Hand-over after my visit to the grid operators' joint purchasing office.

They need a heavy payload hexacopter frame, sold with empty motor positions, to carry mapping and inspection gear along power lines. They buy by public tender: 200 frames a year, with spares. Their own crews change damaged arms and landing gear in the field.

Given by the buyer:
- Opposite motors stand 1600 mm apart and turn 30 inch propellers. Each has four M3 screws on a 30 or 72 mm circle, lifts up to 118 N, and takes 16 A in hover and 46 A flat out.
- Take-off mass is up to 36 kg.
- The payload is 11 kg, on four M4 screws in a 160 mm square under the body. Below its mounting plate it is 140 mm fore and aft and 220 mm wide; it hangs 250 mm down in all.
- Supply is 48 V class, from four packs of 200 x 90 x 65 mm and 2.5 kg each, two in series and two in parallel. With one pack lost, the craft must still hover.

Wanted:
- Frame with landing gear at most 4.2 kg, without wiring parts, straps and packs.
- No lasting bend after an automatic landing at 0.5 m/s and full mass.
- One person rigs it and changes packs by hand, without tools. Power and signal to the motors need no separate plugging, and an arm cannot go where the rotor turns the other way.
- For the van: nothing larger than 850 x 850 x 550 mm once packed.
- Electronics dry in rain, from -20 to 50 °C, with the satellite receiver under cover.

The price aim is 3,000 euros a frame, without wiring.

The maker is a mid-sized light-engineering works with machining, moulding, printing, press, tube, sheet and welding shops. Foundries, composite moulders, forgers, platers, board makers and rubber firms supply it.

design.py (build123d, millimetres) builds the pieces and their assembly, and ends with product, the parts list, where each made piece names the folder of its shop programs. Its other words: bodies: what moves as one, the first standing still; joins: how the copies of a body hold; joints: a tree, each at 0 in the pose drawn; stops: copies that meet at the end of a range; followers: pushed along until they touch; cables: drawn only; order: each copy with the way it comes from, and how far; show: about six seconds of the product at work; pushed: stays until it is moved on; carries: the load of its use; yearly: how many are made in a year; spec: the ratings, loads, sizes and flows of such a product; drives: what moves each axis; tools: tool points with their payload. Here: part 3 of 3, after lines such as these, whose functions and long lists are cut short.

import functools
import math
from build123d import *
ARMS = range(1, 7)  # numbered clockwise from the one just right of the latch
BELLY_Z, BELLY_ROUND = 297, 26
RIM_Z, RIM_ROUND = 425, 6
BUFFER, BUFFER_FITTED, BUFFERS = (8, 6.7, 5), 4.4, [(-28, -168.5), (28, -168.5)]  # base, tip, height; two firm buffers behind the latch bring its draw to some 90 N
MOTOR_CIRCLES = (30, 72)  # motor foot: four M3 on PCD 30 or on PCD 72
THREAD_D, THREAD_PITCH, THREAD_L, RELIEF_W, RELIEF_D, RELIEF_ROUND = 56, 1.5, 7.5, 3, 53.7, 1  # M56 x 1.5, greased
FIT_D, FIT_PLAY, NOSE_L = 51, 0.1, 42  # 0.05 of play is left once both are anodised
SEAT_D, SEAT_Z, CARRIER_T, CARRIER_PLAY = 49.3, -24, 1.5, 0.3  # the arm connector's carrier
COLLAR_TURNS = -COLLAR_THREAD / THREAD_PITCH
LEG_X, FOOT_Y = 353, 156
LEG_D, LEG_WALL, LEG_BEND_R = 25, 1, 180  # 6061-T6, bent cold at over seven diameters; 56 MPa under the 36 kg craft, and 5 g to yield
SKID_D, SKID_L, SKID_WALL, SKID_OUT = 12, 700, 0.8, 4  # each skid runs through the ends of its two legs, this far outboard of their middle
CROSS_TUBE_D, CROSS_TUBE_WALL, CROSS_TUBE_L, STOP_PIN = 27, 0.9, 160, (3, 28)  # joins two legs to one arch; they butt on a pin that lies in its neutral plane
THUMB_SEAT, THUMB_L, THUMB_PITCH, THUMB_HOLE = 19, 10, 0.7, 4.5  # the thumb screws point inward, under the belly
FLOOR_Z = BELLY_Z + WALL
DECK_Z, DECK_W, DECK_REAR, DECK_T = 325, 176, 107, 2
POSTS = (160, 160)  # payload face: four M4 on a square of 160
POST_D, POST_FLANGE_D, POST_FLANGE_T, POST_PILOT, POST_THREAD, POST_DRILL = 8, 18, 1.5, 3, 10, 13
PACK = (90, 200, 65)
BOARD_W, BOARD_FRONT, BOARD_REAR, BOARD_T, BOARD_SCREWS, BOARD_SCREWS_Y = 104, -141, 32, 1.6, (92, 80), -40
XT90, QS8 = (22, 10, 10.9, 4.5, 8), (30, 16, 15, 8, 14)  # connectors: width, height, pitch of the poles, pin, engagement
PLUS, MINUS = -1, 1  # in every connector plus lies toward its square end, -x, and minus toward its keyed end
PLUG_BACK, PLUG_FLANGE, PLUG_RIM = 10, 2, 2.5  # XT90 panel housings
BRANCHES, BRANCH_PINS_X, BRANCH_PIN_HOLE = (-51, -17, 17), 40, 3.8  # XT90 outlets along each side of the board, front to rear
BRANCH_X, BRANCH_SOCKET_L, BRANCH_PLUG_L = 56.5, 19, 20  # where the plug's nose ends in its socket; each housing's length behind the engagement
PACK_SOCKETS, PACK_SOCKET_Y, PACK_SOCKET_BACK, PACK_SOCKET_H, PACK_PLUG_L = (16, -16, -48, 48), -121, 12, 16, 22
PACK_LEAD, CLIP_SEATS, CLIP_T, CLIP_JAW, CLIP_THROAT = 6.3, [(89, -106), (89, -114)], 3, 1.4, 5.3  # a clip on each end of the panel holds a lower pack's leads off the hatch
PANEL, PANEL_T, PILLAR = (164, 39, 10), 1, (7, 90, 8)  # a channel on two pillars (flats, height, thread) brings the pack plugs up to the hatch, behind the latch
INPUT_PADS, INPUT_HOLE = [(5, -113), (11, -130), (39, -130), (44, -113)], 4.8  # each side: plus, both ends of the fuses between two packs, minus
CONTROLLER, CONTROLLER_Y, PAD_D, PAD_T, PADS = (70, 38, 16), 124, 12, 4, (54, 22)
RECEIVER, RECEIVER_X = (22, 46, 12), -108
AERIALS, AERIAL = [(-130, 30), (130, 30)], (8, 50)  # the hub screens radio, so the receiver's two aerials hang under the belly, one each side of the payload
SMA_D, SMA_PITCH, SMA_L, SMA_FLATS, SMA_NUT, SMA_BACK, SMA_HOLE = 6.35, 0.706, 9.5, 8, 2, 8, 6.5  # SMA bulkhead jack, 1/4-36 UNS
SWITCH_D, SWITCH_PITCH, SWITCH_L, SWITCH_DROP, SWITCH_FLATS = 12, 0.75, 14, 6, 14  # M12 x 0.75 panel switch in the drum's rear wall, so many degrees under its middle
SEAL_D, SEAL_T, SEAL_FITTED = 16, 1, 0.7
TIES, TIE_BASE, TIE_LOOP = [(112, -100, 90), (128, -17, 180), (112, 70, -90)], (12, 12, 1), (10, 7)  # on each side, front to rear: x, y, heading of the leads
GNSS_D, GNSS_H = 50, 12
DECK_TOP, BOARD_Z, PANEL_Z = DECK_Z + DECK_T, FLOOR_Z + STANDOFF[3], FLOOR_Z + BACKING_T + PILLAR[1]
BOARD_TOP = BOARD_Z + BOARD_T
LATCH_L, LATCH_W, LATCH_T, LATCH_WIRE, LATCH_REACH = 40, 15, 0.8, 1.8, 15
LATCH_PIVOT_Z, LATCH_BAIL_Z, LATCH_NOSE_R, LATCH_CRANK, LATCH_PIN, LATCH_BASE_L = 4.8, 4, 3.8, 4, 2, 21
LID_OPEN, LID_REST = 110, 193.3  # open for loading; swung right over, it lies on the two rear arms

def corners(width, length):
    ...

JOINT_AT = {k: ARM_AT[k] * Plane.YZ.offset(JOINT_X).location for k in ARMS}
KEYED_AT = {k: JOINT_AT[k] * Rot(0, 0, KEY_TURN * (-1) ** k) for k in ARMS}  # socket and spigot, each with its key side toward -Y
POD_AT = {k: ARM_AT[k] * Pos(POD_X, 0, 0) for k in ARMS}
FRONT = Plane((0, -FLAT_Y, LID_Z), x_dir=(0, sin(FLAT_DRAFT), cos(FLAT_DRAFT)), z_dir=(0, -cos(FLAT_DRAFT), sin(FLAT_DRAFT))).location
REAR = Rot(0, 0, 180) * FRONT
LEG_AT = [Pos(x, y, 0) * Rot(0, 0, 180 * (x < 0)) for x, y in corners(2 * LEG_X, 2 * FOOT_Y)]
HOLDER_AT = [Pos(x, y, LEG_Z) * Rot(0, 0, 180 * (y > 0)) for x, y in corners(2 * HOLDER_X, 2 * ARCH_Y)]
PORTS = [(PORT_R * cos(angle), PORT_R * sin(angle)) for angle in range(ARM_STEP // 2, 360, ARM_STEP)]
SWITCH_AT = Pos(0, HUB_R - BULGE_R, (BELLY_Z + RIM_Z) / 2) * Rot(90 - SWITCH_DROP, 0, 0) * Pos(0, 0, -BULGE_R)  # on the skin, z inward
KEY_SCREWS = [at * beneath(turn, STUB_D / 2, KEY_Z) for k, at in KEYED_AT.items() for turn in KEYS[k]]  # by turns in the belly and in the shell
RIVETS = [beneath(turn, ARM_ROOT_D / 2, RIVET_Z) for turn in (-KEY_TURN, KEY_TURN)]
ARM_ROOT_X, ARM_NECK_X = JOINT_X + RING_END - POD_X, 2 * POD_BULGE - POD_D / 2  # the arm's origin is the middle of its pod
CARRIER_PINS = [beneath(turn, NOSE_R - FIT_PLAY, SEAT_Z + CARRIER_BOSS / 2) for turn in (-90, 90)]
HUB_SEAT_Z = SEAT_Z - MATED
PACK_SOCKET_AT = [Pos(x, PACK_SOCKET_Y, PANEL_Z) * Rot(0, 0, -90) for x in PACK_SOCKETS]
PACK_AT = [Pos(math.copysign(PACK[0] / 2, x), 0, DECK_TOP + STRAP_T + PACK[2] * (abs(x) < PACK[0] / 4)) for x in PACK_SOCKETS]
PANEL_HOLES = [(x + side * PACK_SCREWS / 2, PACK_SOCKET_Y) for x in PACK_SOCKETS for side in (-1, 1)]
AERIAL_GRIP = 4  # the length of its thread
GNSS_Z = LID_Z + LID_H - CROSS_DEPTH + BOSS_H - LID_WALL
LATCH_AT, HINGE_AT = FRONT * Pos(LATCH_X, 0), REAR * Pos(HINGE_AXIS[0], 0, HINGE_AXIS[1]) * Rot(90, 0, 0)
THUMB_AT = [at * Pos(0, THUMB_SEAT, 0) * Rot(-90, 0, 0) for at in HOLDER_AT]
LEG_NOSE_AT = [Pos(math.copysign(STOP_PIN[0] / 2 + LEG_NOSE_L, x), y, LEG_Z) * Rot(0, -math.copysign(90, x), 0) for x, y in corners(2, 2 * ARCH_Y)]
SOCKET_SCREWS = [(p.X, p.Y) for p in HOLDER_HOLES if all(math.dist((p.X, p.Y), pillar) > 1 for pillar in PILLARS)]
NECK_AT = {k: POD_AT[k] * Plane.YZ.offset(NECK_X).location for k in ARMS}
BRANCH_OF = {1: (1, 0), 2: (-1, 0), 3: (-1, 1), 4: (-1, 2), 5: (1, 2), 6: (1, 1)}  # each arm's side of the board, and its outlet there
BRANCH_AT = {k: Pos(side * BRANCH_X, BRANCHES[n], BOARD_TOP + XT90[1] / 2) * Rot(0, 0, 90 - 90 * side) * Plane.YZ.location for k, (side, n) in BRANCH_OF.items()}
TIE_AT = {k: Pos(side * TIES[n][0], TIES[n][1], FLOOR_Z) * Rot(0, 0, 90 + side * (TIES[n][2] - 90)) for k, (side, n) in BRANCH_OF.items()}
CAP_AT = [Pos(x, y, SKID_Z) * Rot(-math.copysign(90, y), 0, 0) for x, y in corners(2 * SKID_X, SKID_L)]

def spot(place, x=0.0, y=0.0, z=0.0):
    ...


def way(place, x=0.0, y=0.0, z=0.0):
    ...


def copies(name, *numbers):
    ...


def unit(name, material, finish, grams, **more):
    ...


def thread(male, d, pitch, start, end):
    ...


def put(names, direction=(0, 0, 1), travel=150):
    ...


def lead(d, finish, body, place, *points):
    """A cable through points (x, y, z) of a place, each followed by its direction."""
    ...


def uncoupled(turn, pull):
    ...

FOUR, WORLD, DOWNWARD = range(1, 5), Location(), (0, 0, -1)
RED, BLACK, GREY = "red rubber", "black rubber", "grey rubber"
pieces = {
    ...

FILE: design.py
    "Aerial jack": unit("SMA bulkhead jack 1/4-36, sealed, for RG178 coax", "brass C360", "brass", 2.5, threads=[thread(True, SMA_D, SMA_PITCH, (0, 0, 0), (0, 0, -SMA_L))]),
    "Aerial nut": unit("panel nut 1/4-36 for an SMA jack", "brass C360", "brass", 0.4, threads=[thread(False, SMA_D, SMA_PITCH, (0, 0, 0), (0, 0, -SMA_NUT))]),
    "Aerial": unit("stub aerial 2.4 GHz, 8 x 50, SMA plug", "TPU", "black plastic", 3.5, threads=[thread(False, SMA_D, SMA_PITCH, (0, 0, AERIAL_GRIP), (0, 0, 0))]),
    "Hatch edging": unit("edge protection bead 3.5 for sheet 0.8, EPDM, 945 long", "rubber EPDM", "black rubber", 8.5),
    "Lid buffer": {"bought": f"FOOT {BUFFER[0]}x{BUFFER[2]}"}, "Carrier pin": {"bought": "ISO2338 2x6"}, "Retainer screw": {"bought": "TAPPING 2.2x6.5"},
    "Arming switch": unit("arming push switch M12 with lamp, 5 V, IP65", "PA6", "black plastic", 4, threads=[thread(True, SWITCH_D, SWITCH_PITCH, (0, 0, SWITCH_L), (0, 0, 0))]),
    "Switch seal": unit("flat sealing washer 12 x 16 x 1, EPDM", "rubber EPDM", "black rubber", 0.1),
    "Switch nut": unit("panel nut M12 x 0.75", "brass C360", "brass", 1.5, threads=[thread(False, SWITCH_D, SWITCH_PITCH, (0, 0, 0), (0, 0, 3))]),
    "Satellite receiver": unit("GNSS receiver with compass, 5 V 0.5 W, 50 x 12", "ABS", "black plastic", 30),
    "Stop pin": {"bought": "ISO2338 3x28"}, "O-ring": {"bought": "ORING 48x1.5"}, "Drag ring": {"bought": "ORING 48x1.5"},
    # Screws that have no locking nut are set with threadlocker.
    "Socket screw": {"bought": "ISO7380 M4x8"}, "Deck screw": {"bought": "ISO10642 M3x10"}, "Pillar screw": {"bought": "ISO7380 M4x8"},
    "Pod screw": {"bought": "ISO7380 M3x10", "finish": "blackened steel"}, "Key screw": {"bought": "ISO7380 M3x6", "finish": "blackened steel"},
    "Board screw": {"bought": "ISO7380 M3x6"}, "Panel screw": {"bought": "ISO7380 M3x6"},
    "Hinge bolt": {"bought": "ISO7380 M3x25"}, "Hinge nut": {"bought": "ISO10511 M3"},
    "Latch screw": {"bought": "ISO7380 M2.5x6"}, "Keeper screw": {"bought": "ISO7380 M2.5x10"}, "Bracket screw": {"bought": "ISO7380 M2.5x8"},
    "Leaf screw": {"bought": "ISO7380 M2.5x10"}, "Hub nut": {"bought": "ISO10511 M2.5"}, "Lid nut": {"bought": "ISO10511 M2.5"},
}

LEGS = dict(zip(FOUR, ("Right leg-1", "Left leg-1", "Right leg-2", "Left leg-2")))
GEAR = {1: (1, 4), 2: (2, 3)}  # the two legs of each skid
POD_SET = {k: range(4 * k - 3, 4 * k + 1) for k in ARMS}  # the nuts and screws of each pod
RIVET_SET = {k: copies("Arm rivet", 2 * k - 1, 2 * k) for k in ARMS}
PIN_SET = {k: copies("Carrier pin", 2 * k - 1, 2 * k) for k in ARMS}
KEY_SET = {k: copies("Key pin", 2 * k - 1, 2 * k) for k in ARMS}
SOCKETS, SPIGOTS = ({k: f"{('Even', 'Odd')[k % 2]} {part}-{(k + 1) // 2}" for k in ARMS} for part in ("socket", "spigot"))
HUB_END, ARM_END, POD_END = ({k: [f"Plug retainer-{3 * k - n}", *copies("Retainer screw", 6 * k - 2 * n - 1, 6 * k - 2 * n)] for k in ARMS} for n in (2, 1, 0))  # each retainer with its screws
BEDDED = [("Latch base-1", "Hub shell-1", "Latch screw"), ("Hinge bracket-1", "Hub shell-1", "Bracket screw"), ("Keeper-1", "Lid-1", "Keeper screw"), ("Hinge leaf-1", "Lid-1", "Leaf screw")]

bodies = {
    "frame": ["Hub belly-1"],
    "lid": ["Lid-1", "Lid ring-1", "Keeper-1", "Keeper brace-1", "Hinge leaf-1", "Hinge doubler-1", "Satellite receiver-1",
            *copies("Keeper screw", 1, 2), *copies("Leaf screw", 1, 2), *copies("Lid nut", *FOUR)],
    "latch lever": ["Latch lever-1"], "latch bail": ["Latch bail-1"],
    **{f"arm {k}": [*(f"{name}-{k}" for name in ("Arm", "Arm underside", "Motor plate", "Pod floor", "Neck carrier", "Pod connector", "Drain ring", "O-ring", "Drag ring", "Plug carrier", "Arm connector")),
                    SPIGOTS[k], *RIVET_SET[k], *PIN_SET[k], *ARM_END[k], *POD_END[k], *copies("Pod nut", *POD_SET[k]), *copies("Pod screw", *POD_SET[k])] for k in ARMS},
    **{f"collar {k}": [f"Collar-{k}"] for k in ARMS},
    **{f"gear {m}": [f"Skid-{m}", *(LEGS[n] for n in legs), *(f"{name}-{n}" for name in ("Leg nose", "Foot plug", "Skid cap") for n in legs)] for m, legs in GEAR.items()},
    **{f"thumb screw {n}": [f"Thumb screw-{n}"] for n in FOUR},
}

joins = [
    # The seams of hub and arms are laser welded with 5356 wire, clamped in a fixture whose plugs size their mouths, and sanded flush. The backing plates are spot welded.
    # The keels are stitched to the flat floor only, which sees under 20 MPa at full thrust. Their horns are not welded: once the hub is closed they are set in
    # 5 mm fillets of structural epoxy (8 N a mm at full thrust), so that the flares keep their temper.
    ["Hub shell-1", "Hub belly-1", "weld"], *[[f"Arm-{k}", f"Arm underside-{k}", "weld"] for k in ARMS],
    *[[f"Keel-{m}", "Hub belly-1", how] for m in GEAR for how in ("weld", "glue")],
    *[[f"Backing plate-{n}", other, "weld"] for m, legs in GEAR.items() for n in legs for other in ("Hub belly-1", f"Keel-{m}")],
    ["Gasket-1", "Hub shell-1", "glue"], ["Radio receiver-1", "Deck-1", "glue"], *[[inner, "Lid-1", "glue"] for inner in ("Satellite receiver-1", "Hinge doubler-1", "Keeper brace-1")],
    *[["Lid ring-1", other, "glue"] for other in ("Lid-1", "Hinge doubler-1", "Keeper brace-1")],  # elastic polyurethane adhesive
    *[[name, "Hub shell-1", "glue"] for name in (*copies("Rim doubler", 1, 2), *copies("Lid buffer", 1, 2), "Hatch edging-1")],
    *[[clip, "Socket panel-1", "glue"] for clip in copies("Lead clip", 1, 2)], *[[jack, "Hub belly-1", "glue"] for jack in copies("Aerial jack", 1, 2)],  # the jacks in sealant, under their nuts
    *[[pin, other, "glue"] for k in ARMS for pin in PIN_SET[k] for other in (f"Plug carrier-{k}", SPIGOTS[k])],
    # The outside fittings and their screws are bedded in sealant, which lets go to a key and a knife
    *[[fitting, other, "glue"] for fitting, shell, screw in BEDDED for other in (shell, *copies(screw, 1, 2))],
    *[[f"Stop pin-{m}", f"Cross tube-{m}", "glue"] for m in (1, 2)],
    *[[f"Pod nut-{n}", f"Arm underside-{k}", "crimp"] for k in ARMS for n in POD_SET[k]],
    *[[rivet, sheet, "stake"] for k in ARMS for rivet in RIVET_SET[k] for sheet in (f"Arm underside-{k}", SPIGOTS[k])],
    *[join for k in ARMS for join in (
        # Structural epoxy on bare, etched metal; the key screw and the rivets set the roll while it cures
        [SOCKETS[k], "Hub shell-1", "glue"], [SOCKETS[k], "Hub belly-1", "glue"], [SPIGOTS[k], f"Arm-{k}", "glue"], [SPIGOTS[k], f"Arm underside-{k}", "glue"],
        [f"Drain ring-{k}", f"Arm underside-{k}", "glue"],
        [f"Motor plate-{k}", f"Arm-{k}", "glue"],  # over its whole face, located by pins in two motor holes
        *[[pin, SOCKETS[k], "press"] for pin in KEY_SET[k]], [f"Socket carrier-{k}", SOCKETS[k], "glue"], [f"Plug carrier-{k}", SPIGOTS[k], "glue"],
        [f"Hub connector-{k}", f"Socket carrier-{k}", "glue"], [f"Arm connector-{k}", f"Plug carrier-{k}", "glue"],  # silicone only seals them: the retainers take the pull
        [f"Neck carrier-{k}", f"Arm-{k}", "glue"], [f"Neck carrier-{k}", f"Arm underside-{k}", "glue"], [f"Pod connector-{k}", f"Neck carrier-{k}", "glue"],
        [f"Cable tie-{k}", "Hub belly-1", "glue"], [f"Port filter-{k}", "Hub belly-1", "glue"], [f"Branch socket-{k}", "Power board-1", "solder"],
        [f"Branch plug-{k}", f"Branch socket-{k}", "press"])],  # held by its sprung contacts, and pulled by hand
    *[join for m, legs in GEAR.items() for n in legs for join in (
        [f"Leg nose-{n}", LEGS[n], "glue"], [f"Foot plug-{n}", LEGS[n], "glue"], [f"Foot plug-{n}", f"Skid-{m}", "glue"],  # structural epoxy
        [f"Skid cap-{n}", f"Skid-{m}", "press"],
        [f"Leg socket-{n}", f"Cross tube-{(n + 1) // 2}", "glue"],  # the thumb screws line up the holes while it cures
        [f"Payload post-{n}", "Hub belly-1", "glue"], [f"Standoff-{n}", "Hub belly-1", "glue"], [f"Damper-{n}", "Deck-1", "glue"], [f"Damper-{n}", "Flight controller-1", "glue"],
        [f"Leg socket-{n}", "Hub belly-1", "glue"],  # bedded in sealant, which a knife parts; the screws carry it
        [f"Pack plug-{n}", f"Pack socket-{n}", "press"])],  # held by its sprung contacts, and pulled by hand
]

ARM_OUT, UNSCREWED = NOSE_L + 14, 360 * COLLAR_TURNS
COLLAR_OUT = UNSCREWED + 360 * ARM_OUT / THREAD_PITCH
THUMB_OUT, GEAR_OUT = 360 * THUMB_L / THUMB_PITCH, CROSS_TUBE_L / 2 + 10
HOOKED, UNLATCHED = ({"latch lever": lever, "latch bail": bail} for lever, bail in ((90, 72), (95, 120)))  # fully open, the bail clears the hook of a lid that its gasket has lifted
joints = [
    {"name": "latch lever", "type": "hinge", "on": "frame", "moves": "latch lever", "at": spot(LATCH_AT, z=LATCH_PIVOT_Z), "axis": way(FRONT, y=1), "range": [0, UNLATCHED["latch lever"]],
     "holds_by": ["Latch bail-1", "Keeper-1"]},  # past dead centre, against the gasket
    {"name": "latch bail", "type": "hinge", "on": "latch lever", "moves": "latch bail", "at": spot(LATCH_AT, -LATCH_CRANK, 0, LATCH_BAIL_Z), "axis": way(FRONT, y=-1),
     "range": [0, UNLATCHED["latch bail"]], "holds_by": "hand"},
    {"name": "lid", "type": "hinge", "on": "frame", "moves": "lid", "at": spot(HINGE_AT), "axis": [-1, 0, 0], "range": [0, LID_REST], "after": UNLATCHED, "holds_by": "hand"},
    *[{"name": f"arm {k}", "type": "slide", "on": "frame", "moves": f"arm {k}", "at": spot(JOINT_AT[k]), "axis": way(JOINT_AT[k], z=1), "range": [0, ARM_OUT],
       "after": {f"collar {k}": COLLAR_OUT}, "comes_out": True} for k in ARMS],
    *[{"name": f"collar {k}", "type": "screw", "on": "frame", "moves": f"collar {k}", "at": spot(JOINT_AT[k]), "axis": way(JOINT_AT[k], z=1), "pitch": THREAD_PITCH,
       "range": [0, COLLAR_OUT], "comes_out": True, "holds_by": [f"Drag ring-{k}", f"Collar-{k}"]} for k in ARMS],
    *[{"name": f"thumb screw {n}", "type": "screw", "on": "frame", "moves": f"thumb screw {n}", "at": spot(at), "axis": way(at, z=1), "pitch": THUMB_PITCH,
       "range": [0, THUMB_OUT], "comes_out": True} for n, at in zip(FOUR, THUMB_AT)],
    *[{"name": f"gear {m}", "type": "slide", "on": "frame", "moves": f"gear {m}", "at": spot(HOLDER_AT[m - 1]), "axis": way(LEG_AT[m - 1], x=1), "range": [0, GEAR_OUT],
       "after": {f"thumb screw {n}": THUMB_OUT for n in legs}, "comes_out": True, "lifted": True} for m, legs in GEAR.items()],
]

#   44.4 V (50.4 V full): four 6S packs in two strings. At 36 kg on 30 inch rotors, 60% efficient in all, an arm takes 16 A in hover and 46 A at its full 118 N:
#     96 A and 276 A in all, 48 A and 138 A a string. Each string has anti-spark connectors (150 A continuous), 8 AWG leads and two 70 A fuses side by side,
#     so that one string alone carries the hover. All four sockets are keyed and poled alike, and any pack fits any of them.
#     The sockets' leads are soldered to the board on the bench; board and socket panel lift out together once the six branch plugs are pulled.
#     Each arm has its own 50 A fuse, a 12 AWG pair, and XT90 connectors (45 A continuous, 90 A peak) at the board, in its coupling and in its pod; with a motor out it takes 30 A.
#   5 V, 1.5 A: fused step-down converter on the power board, for the flight controller, which feeds both receivers and the arming switch.
# Signals: a twisted pair runs from each of six of the controller's eight motor outputs, through the coupling, to its pod; the board reports pack voltage and current.
# Radio: two coaxial leads run from the receiver to the jacks in the belly, and so to the aerials outside.
# Stopping: the arming switch only permits flight. The motors are started and cut by radio, from outside the rotors' reach; pulling the pack plugs isolates the craft.
# Motors, speed controllers and propellers are the buyer's: the pods are sold empty.
BRANCH_AMPS = 46
ALONG, BACK, INWARD, OUTWARD = (0, 0, 1), (0, 0, -1), (-1, 0, 0), (1, 0, 0)
BRANCH_LEAD, SIGNAL_LEAD, COAX = 4, 2, 1.8
CONTROLLER_Z, CONTROLLER_REAR = DECK_TOP + PAD_T + CONTROLLER[2] / 2, CONTROLLER_Y + CONTROLLER[1] / 2


def run(d, finish, body, *legs):
    """A cable through several places, each followed by its points and directions."""
    return {"d": d, "finish": finish, "through": [point for place, *points in legs for point in lead(d, finish, body, place, *points)["through"]]}


def controller_port(side, n):
    return WORLD, (side * CONTROLLER[0] / 2, CONTROLLER_Y + 7 * (n - 1.5), CONTROLLER_Z), (-side, 0, 0)


cables = []
for k, (side, n) in BRANCH_OF.items():
    flare = JOINT_AT[k] * Pos(-side * 12 * (n - 1), -16, -105)
    for pole, finish in ((PLUS, RED), (MINUS, BLACK)):
        x, y = pole * XT90[2] / 2, pole * BRANCH_LEAD * 0.55
        cables.append(run(BRANCH_LEAD, finish, "frame", (KEYED_AT[k], (x, 0, HUB_SEAT_Z - PLUG_BACK), BACK), (flare, (y, 0, 0), (0, -0.7, -1)),
                          (TIE_AT[k], (0, -y, TIE_BASE[2] + BRANCH_LEAD / 2), OUTWARD), (BRANCH_AT[k], (x, 0, XT90[-1] + BRANCH_PLUG_L), BACK)))
        cables.append(run(BRANCH_LEAD, BLACK, f"arm {k}", (KEYED_AT[k], (x, 0, SEAT_Z + PLUG_BACK), ALONG), (NECK_AT[k], (x, 0, -PLUG_BACK), ALONG)))
    cables.append(run(SIGNAL_LEAD, BLACK, f"arm {k}", (KEYED_AT[k], (0, 0, SEAT_Z + PLUG_BACK), ALONG), (NECK_AT[k], (0, 0, -PLUG_BACK), ALONG)))
    over, rear_tie = TIE_BASE[2] + BRANCH_LEAD + SIGNAL_LEAD / 2 + 0.3, TIE_AT[5 if side > 0 else 4]
    past = [(TIE_AT[k], (0, 0, over), OUTWARD), (WORLD, (side * (TIES[0][0] - 5 * n), 8, FLOOR_Z + 21), (0, 1, 0)), (rear_tie, (0, side * (2 * n - 1) * 1.2, over), INWARD),
            (WORLD, (side * (TIES[2][0] - 3 * n), 105 + 5 * n, DECK_Z), (-side * 0.5, 0.6, 1))]
    cables.append(run(SIGNAL_LEAD, GREY, "frame", (KEYED_AT[k], (0, 0, HUB_SEAT_Z - PLUG_BACK), BACK), (flare, (0, 5, 0), (0, -0.7, -1)), *past * (n < 2), controller_port(side, n)))
for x, socket_at, pack_at in zip(PACK_SOCKETS, PACK_SOCKET_AT, PACK_AT):
    side, outer, top = math.copysign(1, x), abs(x) > PACK[0] / 4, pack_at.position.Z + PACK[2]
    for n, (pole, finish) in enumerate(((PLUS, RED), (MINUS, BLACK))):
        plug, tail = (Vector(spot(socket_at, pole * QS8[2] / 2, 0, z)) for z in (PACK_SOCKET_H + PACK_PLUG_L, -PACK_SOCKET_BACK))
        pad = Vector(side * INPUT_PADS[2 * outer + n][0], INPUT_PADS[2 * outer + n][1], BOARD_TOP)
        if outer:  # a lower pack's leads rise past the panel's end, through the clip, and lean inboard to the plug; under the panel they pass each other
            clipped = Vector(side * CLIP_SEATS[n][0], CLIP_SEATS[n][1], PANEL_Z + PANEL_T + CLIP_T / 2)
            leaning = Vector(side * (84 - 4 * n), -105 - 7 * n, plug.Z)
            start = [(side * (84 - 10 * n), -PACK[1] / 2, top - 55), (side * 0.4, -1.1, 1), tuple(clipped), ALONG,
                     tuple(leaning), (-side * 0.15, 0, 1), tuple((leaning + plug) / 2 + (0, 0, (plug - leaning).length / 2)), tuple(plug - leaning)]
            passing = [tuple((tail + pad) / 2 + (side * pole * PACK_LEAD / 2, 0, 0)), tuple(pad - tail)]
        else:
            start, passing = [(x + side * (23 - 27 * n), -PACK[1] / 2, top - 5), (-side * (1 - n), -1, 0)], []
        cables.append(lead(PACK_LEAD, finish, "frame", WORLD, *start, tuple(plug), DOWNWARD))
        cables.append(lead(PACK_LEAD, finish, "frame", WORLD, tuple(tail), DOWNWARD, *passing, tuple(pad), DOWNWARD))
cables.append(lead(3, GREY, "frame", WORLD, (0, BOARD_REAR, BOARD_TOP + 2), (0, 1, 0), (-20, CONTROLLER_REAR, BOARD_TOP + 5), (0, 1, 0),
                   (-20, CONTROLLER_REAR + 15, DECK_Z), ALONG, (-20, CONTROLLER_REAR, CONTROLLER_Z), (0, -1, 0)))
cables.append(run(SIGNAL_LEAD, GREY, "frame", (WORLD, (RECEIVER_X, RECEIVER[1] / 2, DECK_TOP + 5), (0, 1, 0), (-98, 118, CONTROLLER_Z + 6), (1, 1, 0)), controller_port(-1, 3)))
cables.append(run(SIGNAL_LEAD, GREY, "frame", (SWITCH_AT, (0, 0, SWITCH_L - SEAL_FITTED), ALONG), (WORLD, (0, CONTROLLER_REAR, CONTROLLER_Z), (0, -1, 0))))
aerial = lead(3, GREY, "lid", WORLD, (0, GNSS_D / 2, GNSS_Z - GNSS_H + 2), (0, 1, -0.3), (0, 70, RIM_Z + 42), (0, 1, -0.05), (0, 125, RIM_Z + 37), (0, 1, -0.3))
aerial["through"] += run(3, GREY, "frame", (WORLD, (-45, 134, RIM_Z - 3), (-0.3, 0, -1), (0, 152, RIM_Z - 36), OUTWARD, (68, 142, DECK_TOP + 35), DOWNWARD), controller_port(1, 3))["through"]
cables.append(aerial)
port_x, port_z, window_z = RECEIVER_X - RECEIVER[0] / 2, DECK_TOP + RECEIVER[2] / 2, BOARD_TOP + XT90[1] / 2
left, right = ((x, y, FLOOR_Z + SMA_BACK) for x, y in AERIALS)
cables.append(lead(COAX, BLACK, "frame", WORLD, (port_x, 5, port_z), INWARD, (-132, 18, port_z - 6), (0, 1, -1), left, DOWNWARD))
cables.append(lead(COAX, BLACK, "frame", WORLD, (port_x, 17, port_z), INWARD, (-126, 34, port_z - 3), (0.4, 1, -0.3), (-85, -BRANCHES[0], window_z), OUTWARD,
                   (85, -BRANCHES[0], window_z), OUTWARD, (118, 37, port_z - 6), (1, -0.6, 0), right, DOWNWARD))  # through the keels' rear windows


def retained(names, direction, travel):
    """A retainer, then its two screws."""
    return put(names[0], direction, travel), put(names[1:], direction, travel)


def under_the_rim(name, x, y):
    """A small piece that goes down through the hatch and then outward."""
    return {"put": [name], "path": [[0, 0, 35], [-x / 5, -y / 5, 0], [0, 0, 120]]}


order = [{"put": ["Hub belly-1"]}, put(copies("Backing plate", *FOUR)), put(copies("Keel", *GEAR)), put("Hub shell-1"),
         *[{"put": [f"Rim doubler-{n}"], "path": [[0, 0, -3], [0, -side * 45, 0], [0, 0, 40]]} for n, side in ((1, -1), (2, 1))],
         put(copies("Aerial jack", 1, 2)), put(copies("Aerial nut", 1, 2), DOWNWARD, 20),
         *[{"group": f"arch {m}", "steps": [{"put": [f"Cross tube-{m}"]}, put(f"Stop pin-{m}", (0, 1, 0), 35),
                                            *[put(f"Leg socket-{n}", way(LEG_AT[n - 1], x=1), 40) for n in (2 * m - 1, 2 * m)]]} for m in (1, 2)],
         put("@arch 1", DOWNWARD, 20), put("@arch 2", DOWNWARD, 20), put(copies("Socket screw", *range(1, len(SOCKET_SCREWS) + 1))), put(copies("Pillar", 1, 2)),
         put("Switch seal-1", way(SWITCH_AT, z=-1), 10), put("Arming switch-1", way(SWITCH_AT, z=-1), 30), {"put": ["Switch nut-1"], "path": [way(SWITCH_AT, z=60), [0, 0, 120]]},
         *[{"put": [f"Payload post-{n}"], "path": [[0, 0, 6], [x / 12, 0, 0], [0, 0, 150]]} for n, (x, y) in zip(FOUR, corners(*POSTS))], put(copies("Standoff", *FOUR)),
         *[under_the_rim(f"Port filter-{k}", *port) for k, port in zip(ARMS, PORTS)], *[under_the_rim(f"Cable tie-{k}", *spot(TIE_AT[k])[:2]) for k in ARMS]]
for k in ARMS:
    out, back = way(JOINT_AT[k], z=1), way(JOINT_AT[k], z=-1)
    order += [{"group": f"socket {k}", "steps": [{"put": [SOCKETS[k]]}, put(f"Socket carrier-{k}", back, 30),
                                                 *[{"put": [pin], "path": [way(at, z=-8), way(KEYED_AT[k], z=50)]} for pin, at in zip(KEY_SET[k], KEY_SCREWS[2 * k - 2:2 * k])],
                                                 put(f"Hub connector-{k}", out, 70),
                                                 *retained(HUB_END[k], out, 60)]},
              put(f"@socket {k}", out, 60), *[put(f"Key screw-{n}", way(KEY_SCREWS[n - 1], z=1), 15) for n in (2 * k - 1, 2 * k)]]
for m, legs in GEAR.items():  # each gear half is bonded in a gauge common to all frames, so that it fits any of them
    for n in legs:
        order += [{"group": f"leg {n}", "steps": [{"put": [LEGS[n]]}, put(f"Leg nose-{n}", way(LEG_NOSE_AT[n - 1], z=1), 20), put(f"Foot plug-{n}", DOWNWARD, 25)]}]
    order += [{"group": f"gear {m}", "steps": [{"put": [f"Skid-{m}"]}, *[put(f"@leg {n}", way(CAP_AT[n - 1], z=1), SKID_L / 2 - FOOT_Y + LEG_D) for n in legs],
                                               *[put(f"Skid cap-{n}", way(CAP_AT[n - 1], z=1), 35) for n in legs]]},
              put(f"@gear {m}", way(LEG_AT[m - 1], x=1), GEAR_OUT), *[put(f"Thumb screw-{n}", way(THUMB_AT[n - 1], z=1), 20) for n in legs]]
order += [
    put(["Latch base-1", "Latch lever-1", "Latch bail-1"], way(FRONT, z=1), 30),
    # The lever is swung open on its rivet while these two screws go in
    {**put(copies("Latch screw", 1, 2), way(FRONT, z=1), 30), "aside": {lifted: way(FRONT, x=LATCH_L, z=10) for lifted in ("Latch lever-1", "Latch bail-1")}},
    {"put": copies("Hub nut", 1, 2), "path": [way(FRONT, z=-40), [0, 0, 80]]},
    put("Hinge bracket-1", way(REAR, z=1), 30), put(copies("Bracket screw", 1, 2), way(REAR, z=1), 30),
    {"put": copies("Hub nut", 3, 4), "path": [way(REAR, z=-40), [0, 0, 80]]},
    {"group": "board", "steps": [{"put": ["Power board-1"]}, put(copies("Branch socket", *ARMS), travel=20)]}, put("@board"), put(copies("Board screw", *FOUR)),
    *[{"put": [f"Branch plug-{k}"], "path": [way(BRANCH_AT[k], z=28), [0, 0, 150]]} for k in ARMS],
    {"group": "panel", "steps": [{"put": ["Socket panel-1"]}, put(copies("Pack socket", *FOUR), DOWNWARD, 30), put(copies("Panel screw", *range(1, len(PANEL_HOLES) + 1)), travel=30)]},
    {"put": ["@panel"], "path": [[0, 0, 15], [0, 30, 0], [0, 0, 80]]}, put(copies("Pillar screw", 1, 2)), put(copies("Lead clip", 1, 2)),
    {"group": "deck", "steps": [{"put": ["Deck-1"]}, put(copies("Damper", *FOUR), travel=20), put(["Flight controller-1", "Radio receiver-1"], travel=20)]},
    put("@deck"), put(copies("Deck screw", *FOUR)), *[put(f"Battery pack-{n}") for n in (4, 3, 2, 1)],
    {"put": copies("Cross strap", 1, 2), "in_place": "threaded"}, {"put": copies("Long strap", 1, 2), "in_place": "threaded"},
    put(copies("Pack plug", *FOUR)), put("Hatch edging-1", travel=60), put("Gasket-1", travel=60), put(copies("Lid buffer", 1, 2), travel=30), put(copies("Aerial", 1, 2), DOWNWARD, 15),
    {"group": "lid", "steps": [{"put": ["Lid-1"]}, put("Satellite receiver-1", DOWNWARD, 70), put("Keeper brace-1", way(FRONT, z=-1), 20),
                               put("Keeper-1", way(FRONT, z=1), 20), put(copies("Keeper screw", 1, 2), way(FRONT, z=1), 20),
                               put(copies("Lid nut", 1, 2), way(FRONT, z=-1), 15), put("Hinge doubler-1", way(REAR, z=-1), 15), put("Hinge leaf-1", way(REAR, z=1), 20),
                               put(copies("Leaf screw", 1, 2), way(REAR, z=1), 30), put(copies("Lid nut", 3, 4), way(REAR, z=-1), 15), put("Lid ring-1", DOWNWARD, 20)]},
    {**put("@lid", travel=60), "aside": {"Latch bail-1": way(FRONT, z=10)}},  # the bail is swung out of the way
    put("Hinge bolt-1", way(HINGE_AT, z=1), 40), put("Hinge nut-1", way(HINGE_AT, z=-1), 15)]
for k in ARMS:
    out, back, top, under = way(JOINT_AT[k], z=1), way(JOINT_AT[k], z=-1), way(POD_AT[k], z=1), way(POD_AT[k], z=-1)
    order += [{"group": f"neck {k}", "steps": [{"put": [f"Neck carrier-{k}"]}, put(f"Pod connector-{k}", out, 25), *retained(POD_END[k], out, 20)]},
              {"group": f"pod {k}", "steps": [{"put": [f"Arm underside-{k}"]}, put(f"Arm-{k}", top, 20), put(f"Drain ring-{k}", under, 20), put(copies("Pod nut", *POD_SET[k]), under, 20),
                                              put(f"Motor plate-{k}", top, 20), put(f"@neck {k}", back, round(-ARM_ROOT_X)),
                                              put(f"Pod floor-{k}", under, 20), put(copies("Pod screw", *POD_SET[k]), under, 20)]},
              {"group": f"arm {k}", "steps": [{"put": [SPIGOTS[k]]}, put(f"Plug carrier-{k}", back, 25),
                                              *[put(pin, way(KEYED_AT[k] * at, z=1), 12) for pin, at in zip(PIN_SET[k], CARRIER_PINS)],
                                              put(f"Arm connector-{k}", back, 35), *retained(ARM_END[k], back, 30), put(f"O-ring-{k}", back, 50),
                                              put(f"Drag ring-{k}", out, 50), put(f"Collar-{k}", out, 70), put(f"@pod {k}", out, 45),
                                              *[put(rivet, way(JOINT_AT[k] * at, z=1), 15) for rivet, at in zip(RIVET_SET[k], RIVETS)]]},
              put(f"@arm {k}", out, 70)]

product = {
    "name": "Heavy-payload hexacopter frame, 1600 mm",
    "yearly": 200,
    "pieces": pieces, "bodies": bodies, "joins": joins, "joints": joints, "cables": cables, "order": order,
    "stops": [*[{"joint": "lid", "at": LID_REST, "between": ["Lid-1", arm]} for arm in copies("Arm", 4, 5)],
              *[{"joint": f"gear {m}", "at": 0, "between": [f"Leg nose-{m}", "Stop pin-1"]} for m in GEAR],
              *[{"joint": f"arm {k}", "at": 0, "between": [SPIGOTS[k], SOCKETS[k]]} for k in ARMS]],
    "tools": [{"on": "Payload post-1", "at": [0, 0, BELLY_Z - POST_PILOT], "payload_kg": 11}],
    "carries": [{"on": copies("Payload post", *FOUR), "newtons": 110}],
    "drives": [],  # the frame is sold without motors
    "followers": [{"joint": "latch bail", "between": ["Latch bail-1", "Keeper-1"], "pushed": True}],  # a finger lays the bail on the hook and lifts it off
    "show": [{"move": HOOKED, "seconds": 0.5}, {"move": UNLATCHED, "seconds": 0.2}, {"move": {"lid": LID_OPEN}, "seconds": 1.2},
             {"move": uncoupled(UNSCREWED, 0), "seconds": 0.8}, {"move": uncoupled(COLLAR_OUT, ARM_OUT), "seconds": 0.8},
             {"move": uncoupled(UNSCREWED, 0), "seconds": 0.8}, {"move": uncoupled(0, 0), "seconds": 0.6},
             {"move": {"lid": 0}, "seconds": 1}, {"move": HOOKED, "seconds": 0.2}, {"move": {"latch lever": 0, "latch bail": 0}, "seconds": 0.4}],
    "spec": {"grams": 3800,  # the frame with its gear; boards, plugs, aerials and straps add some 600 g, and the packs are not counted
             "volts": 48, "size": [1730, None, None], "mates": [["Motor plate-1", f"PCD {circle}"] for circle in MOTOR_CIRCLES],
             "loads": [{"on": "Motor plate-6", "newtons": 118, "way": way(POD_AT[6], z=1)}]},  # twice a rotor's hover thrust at 36 kg
}
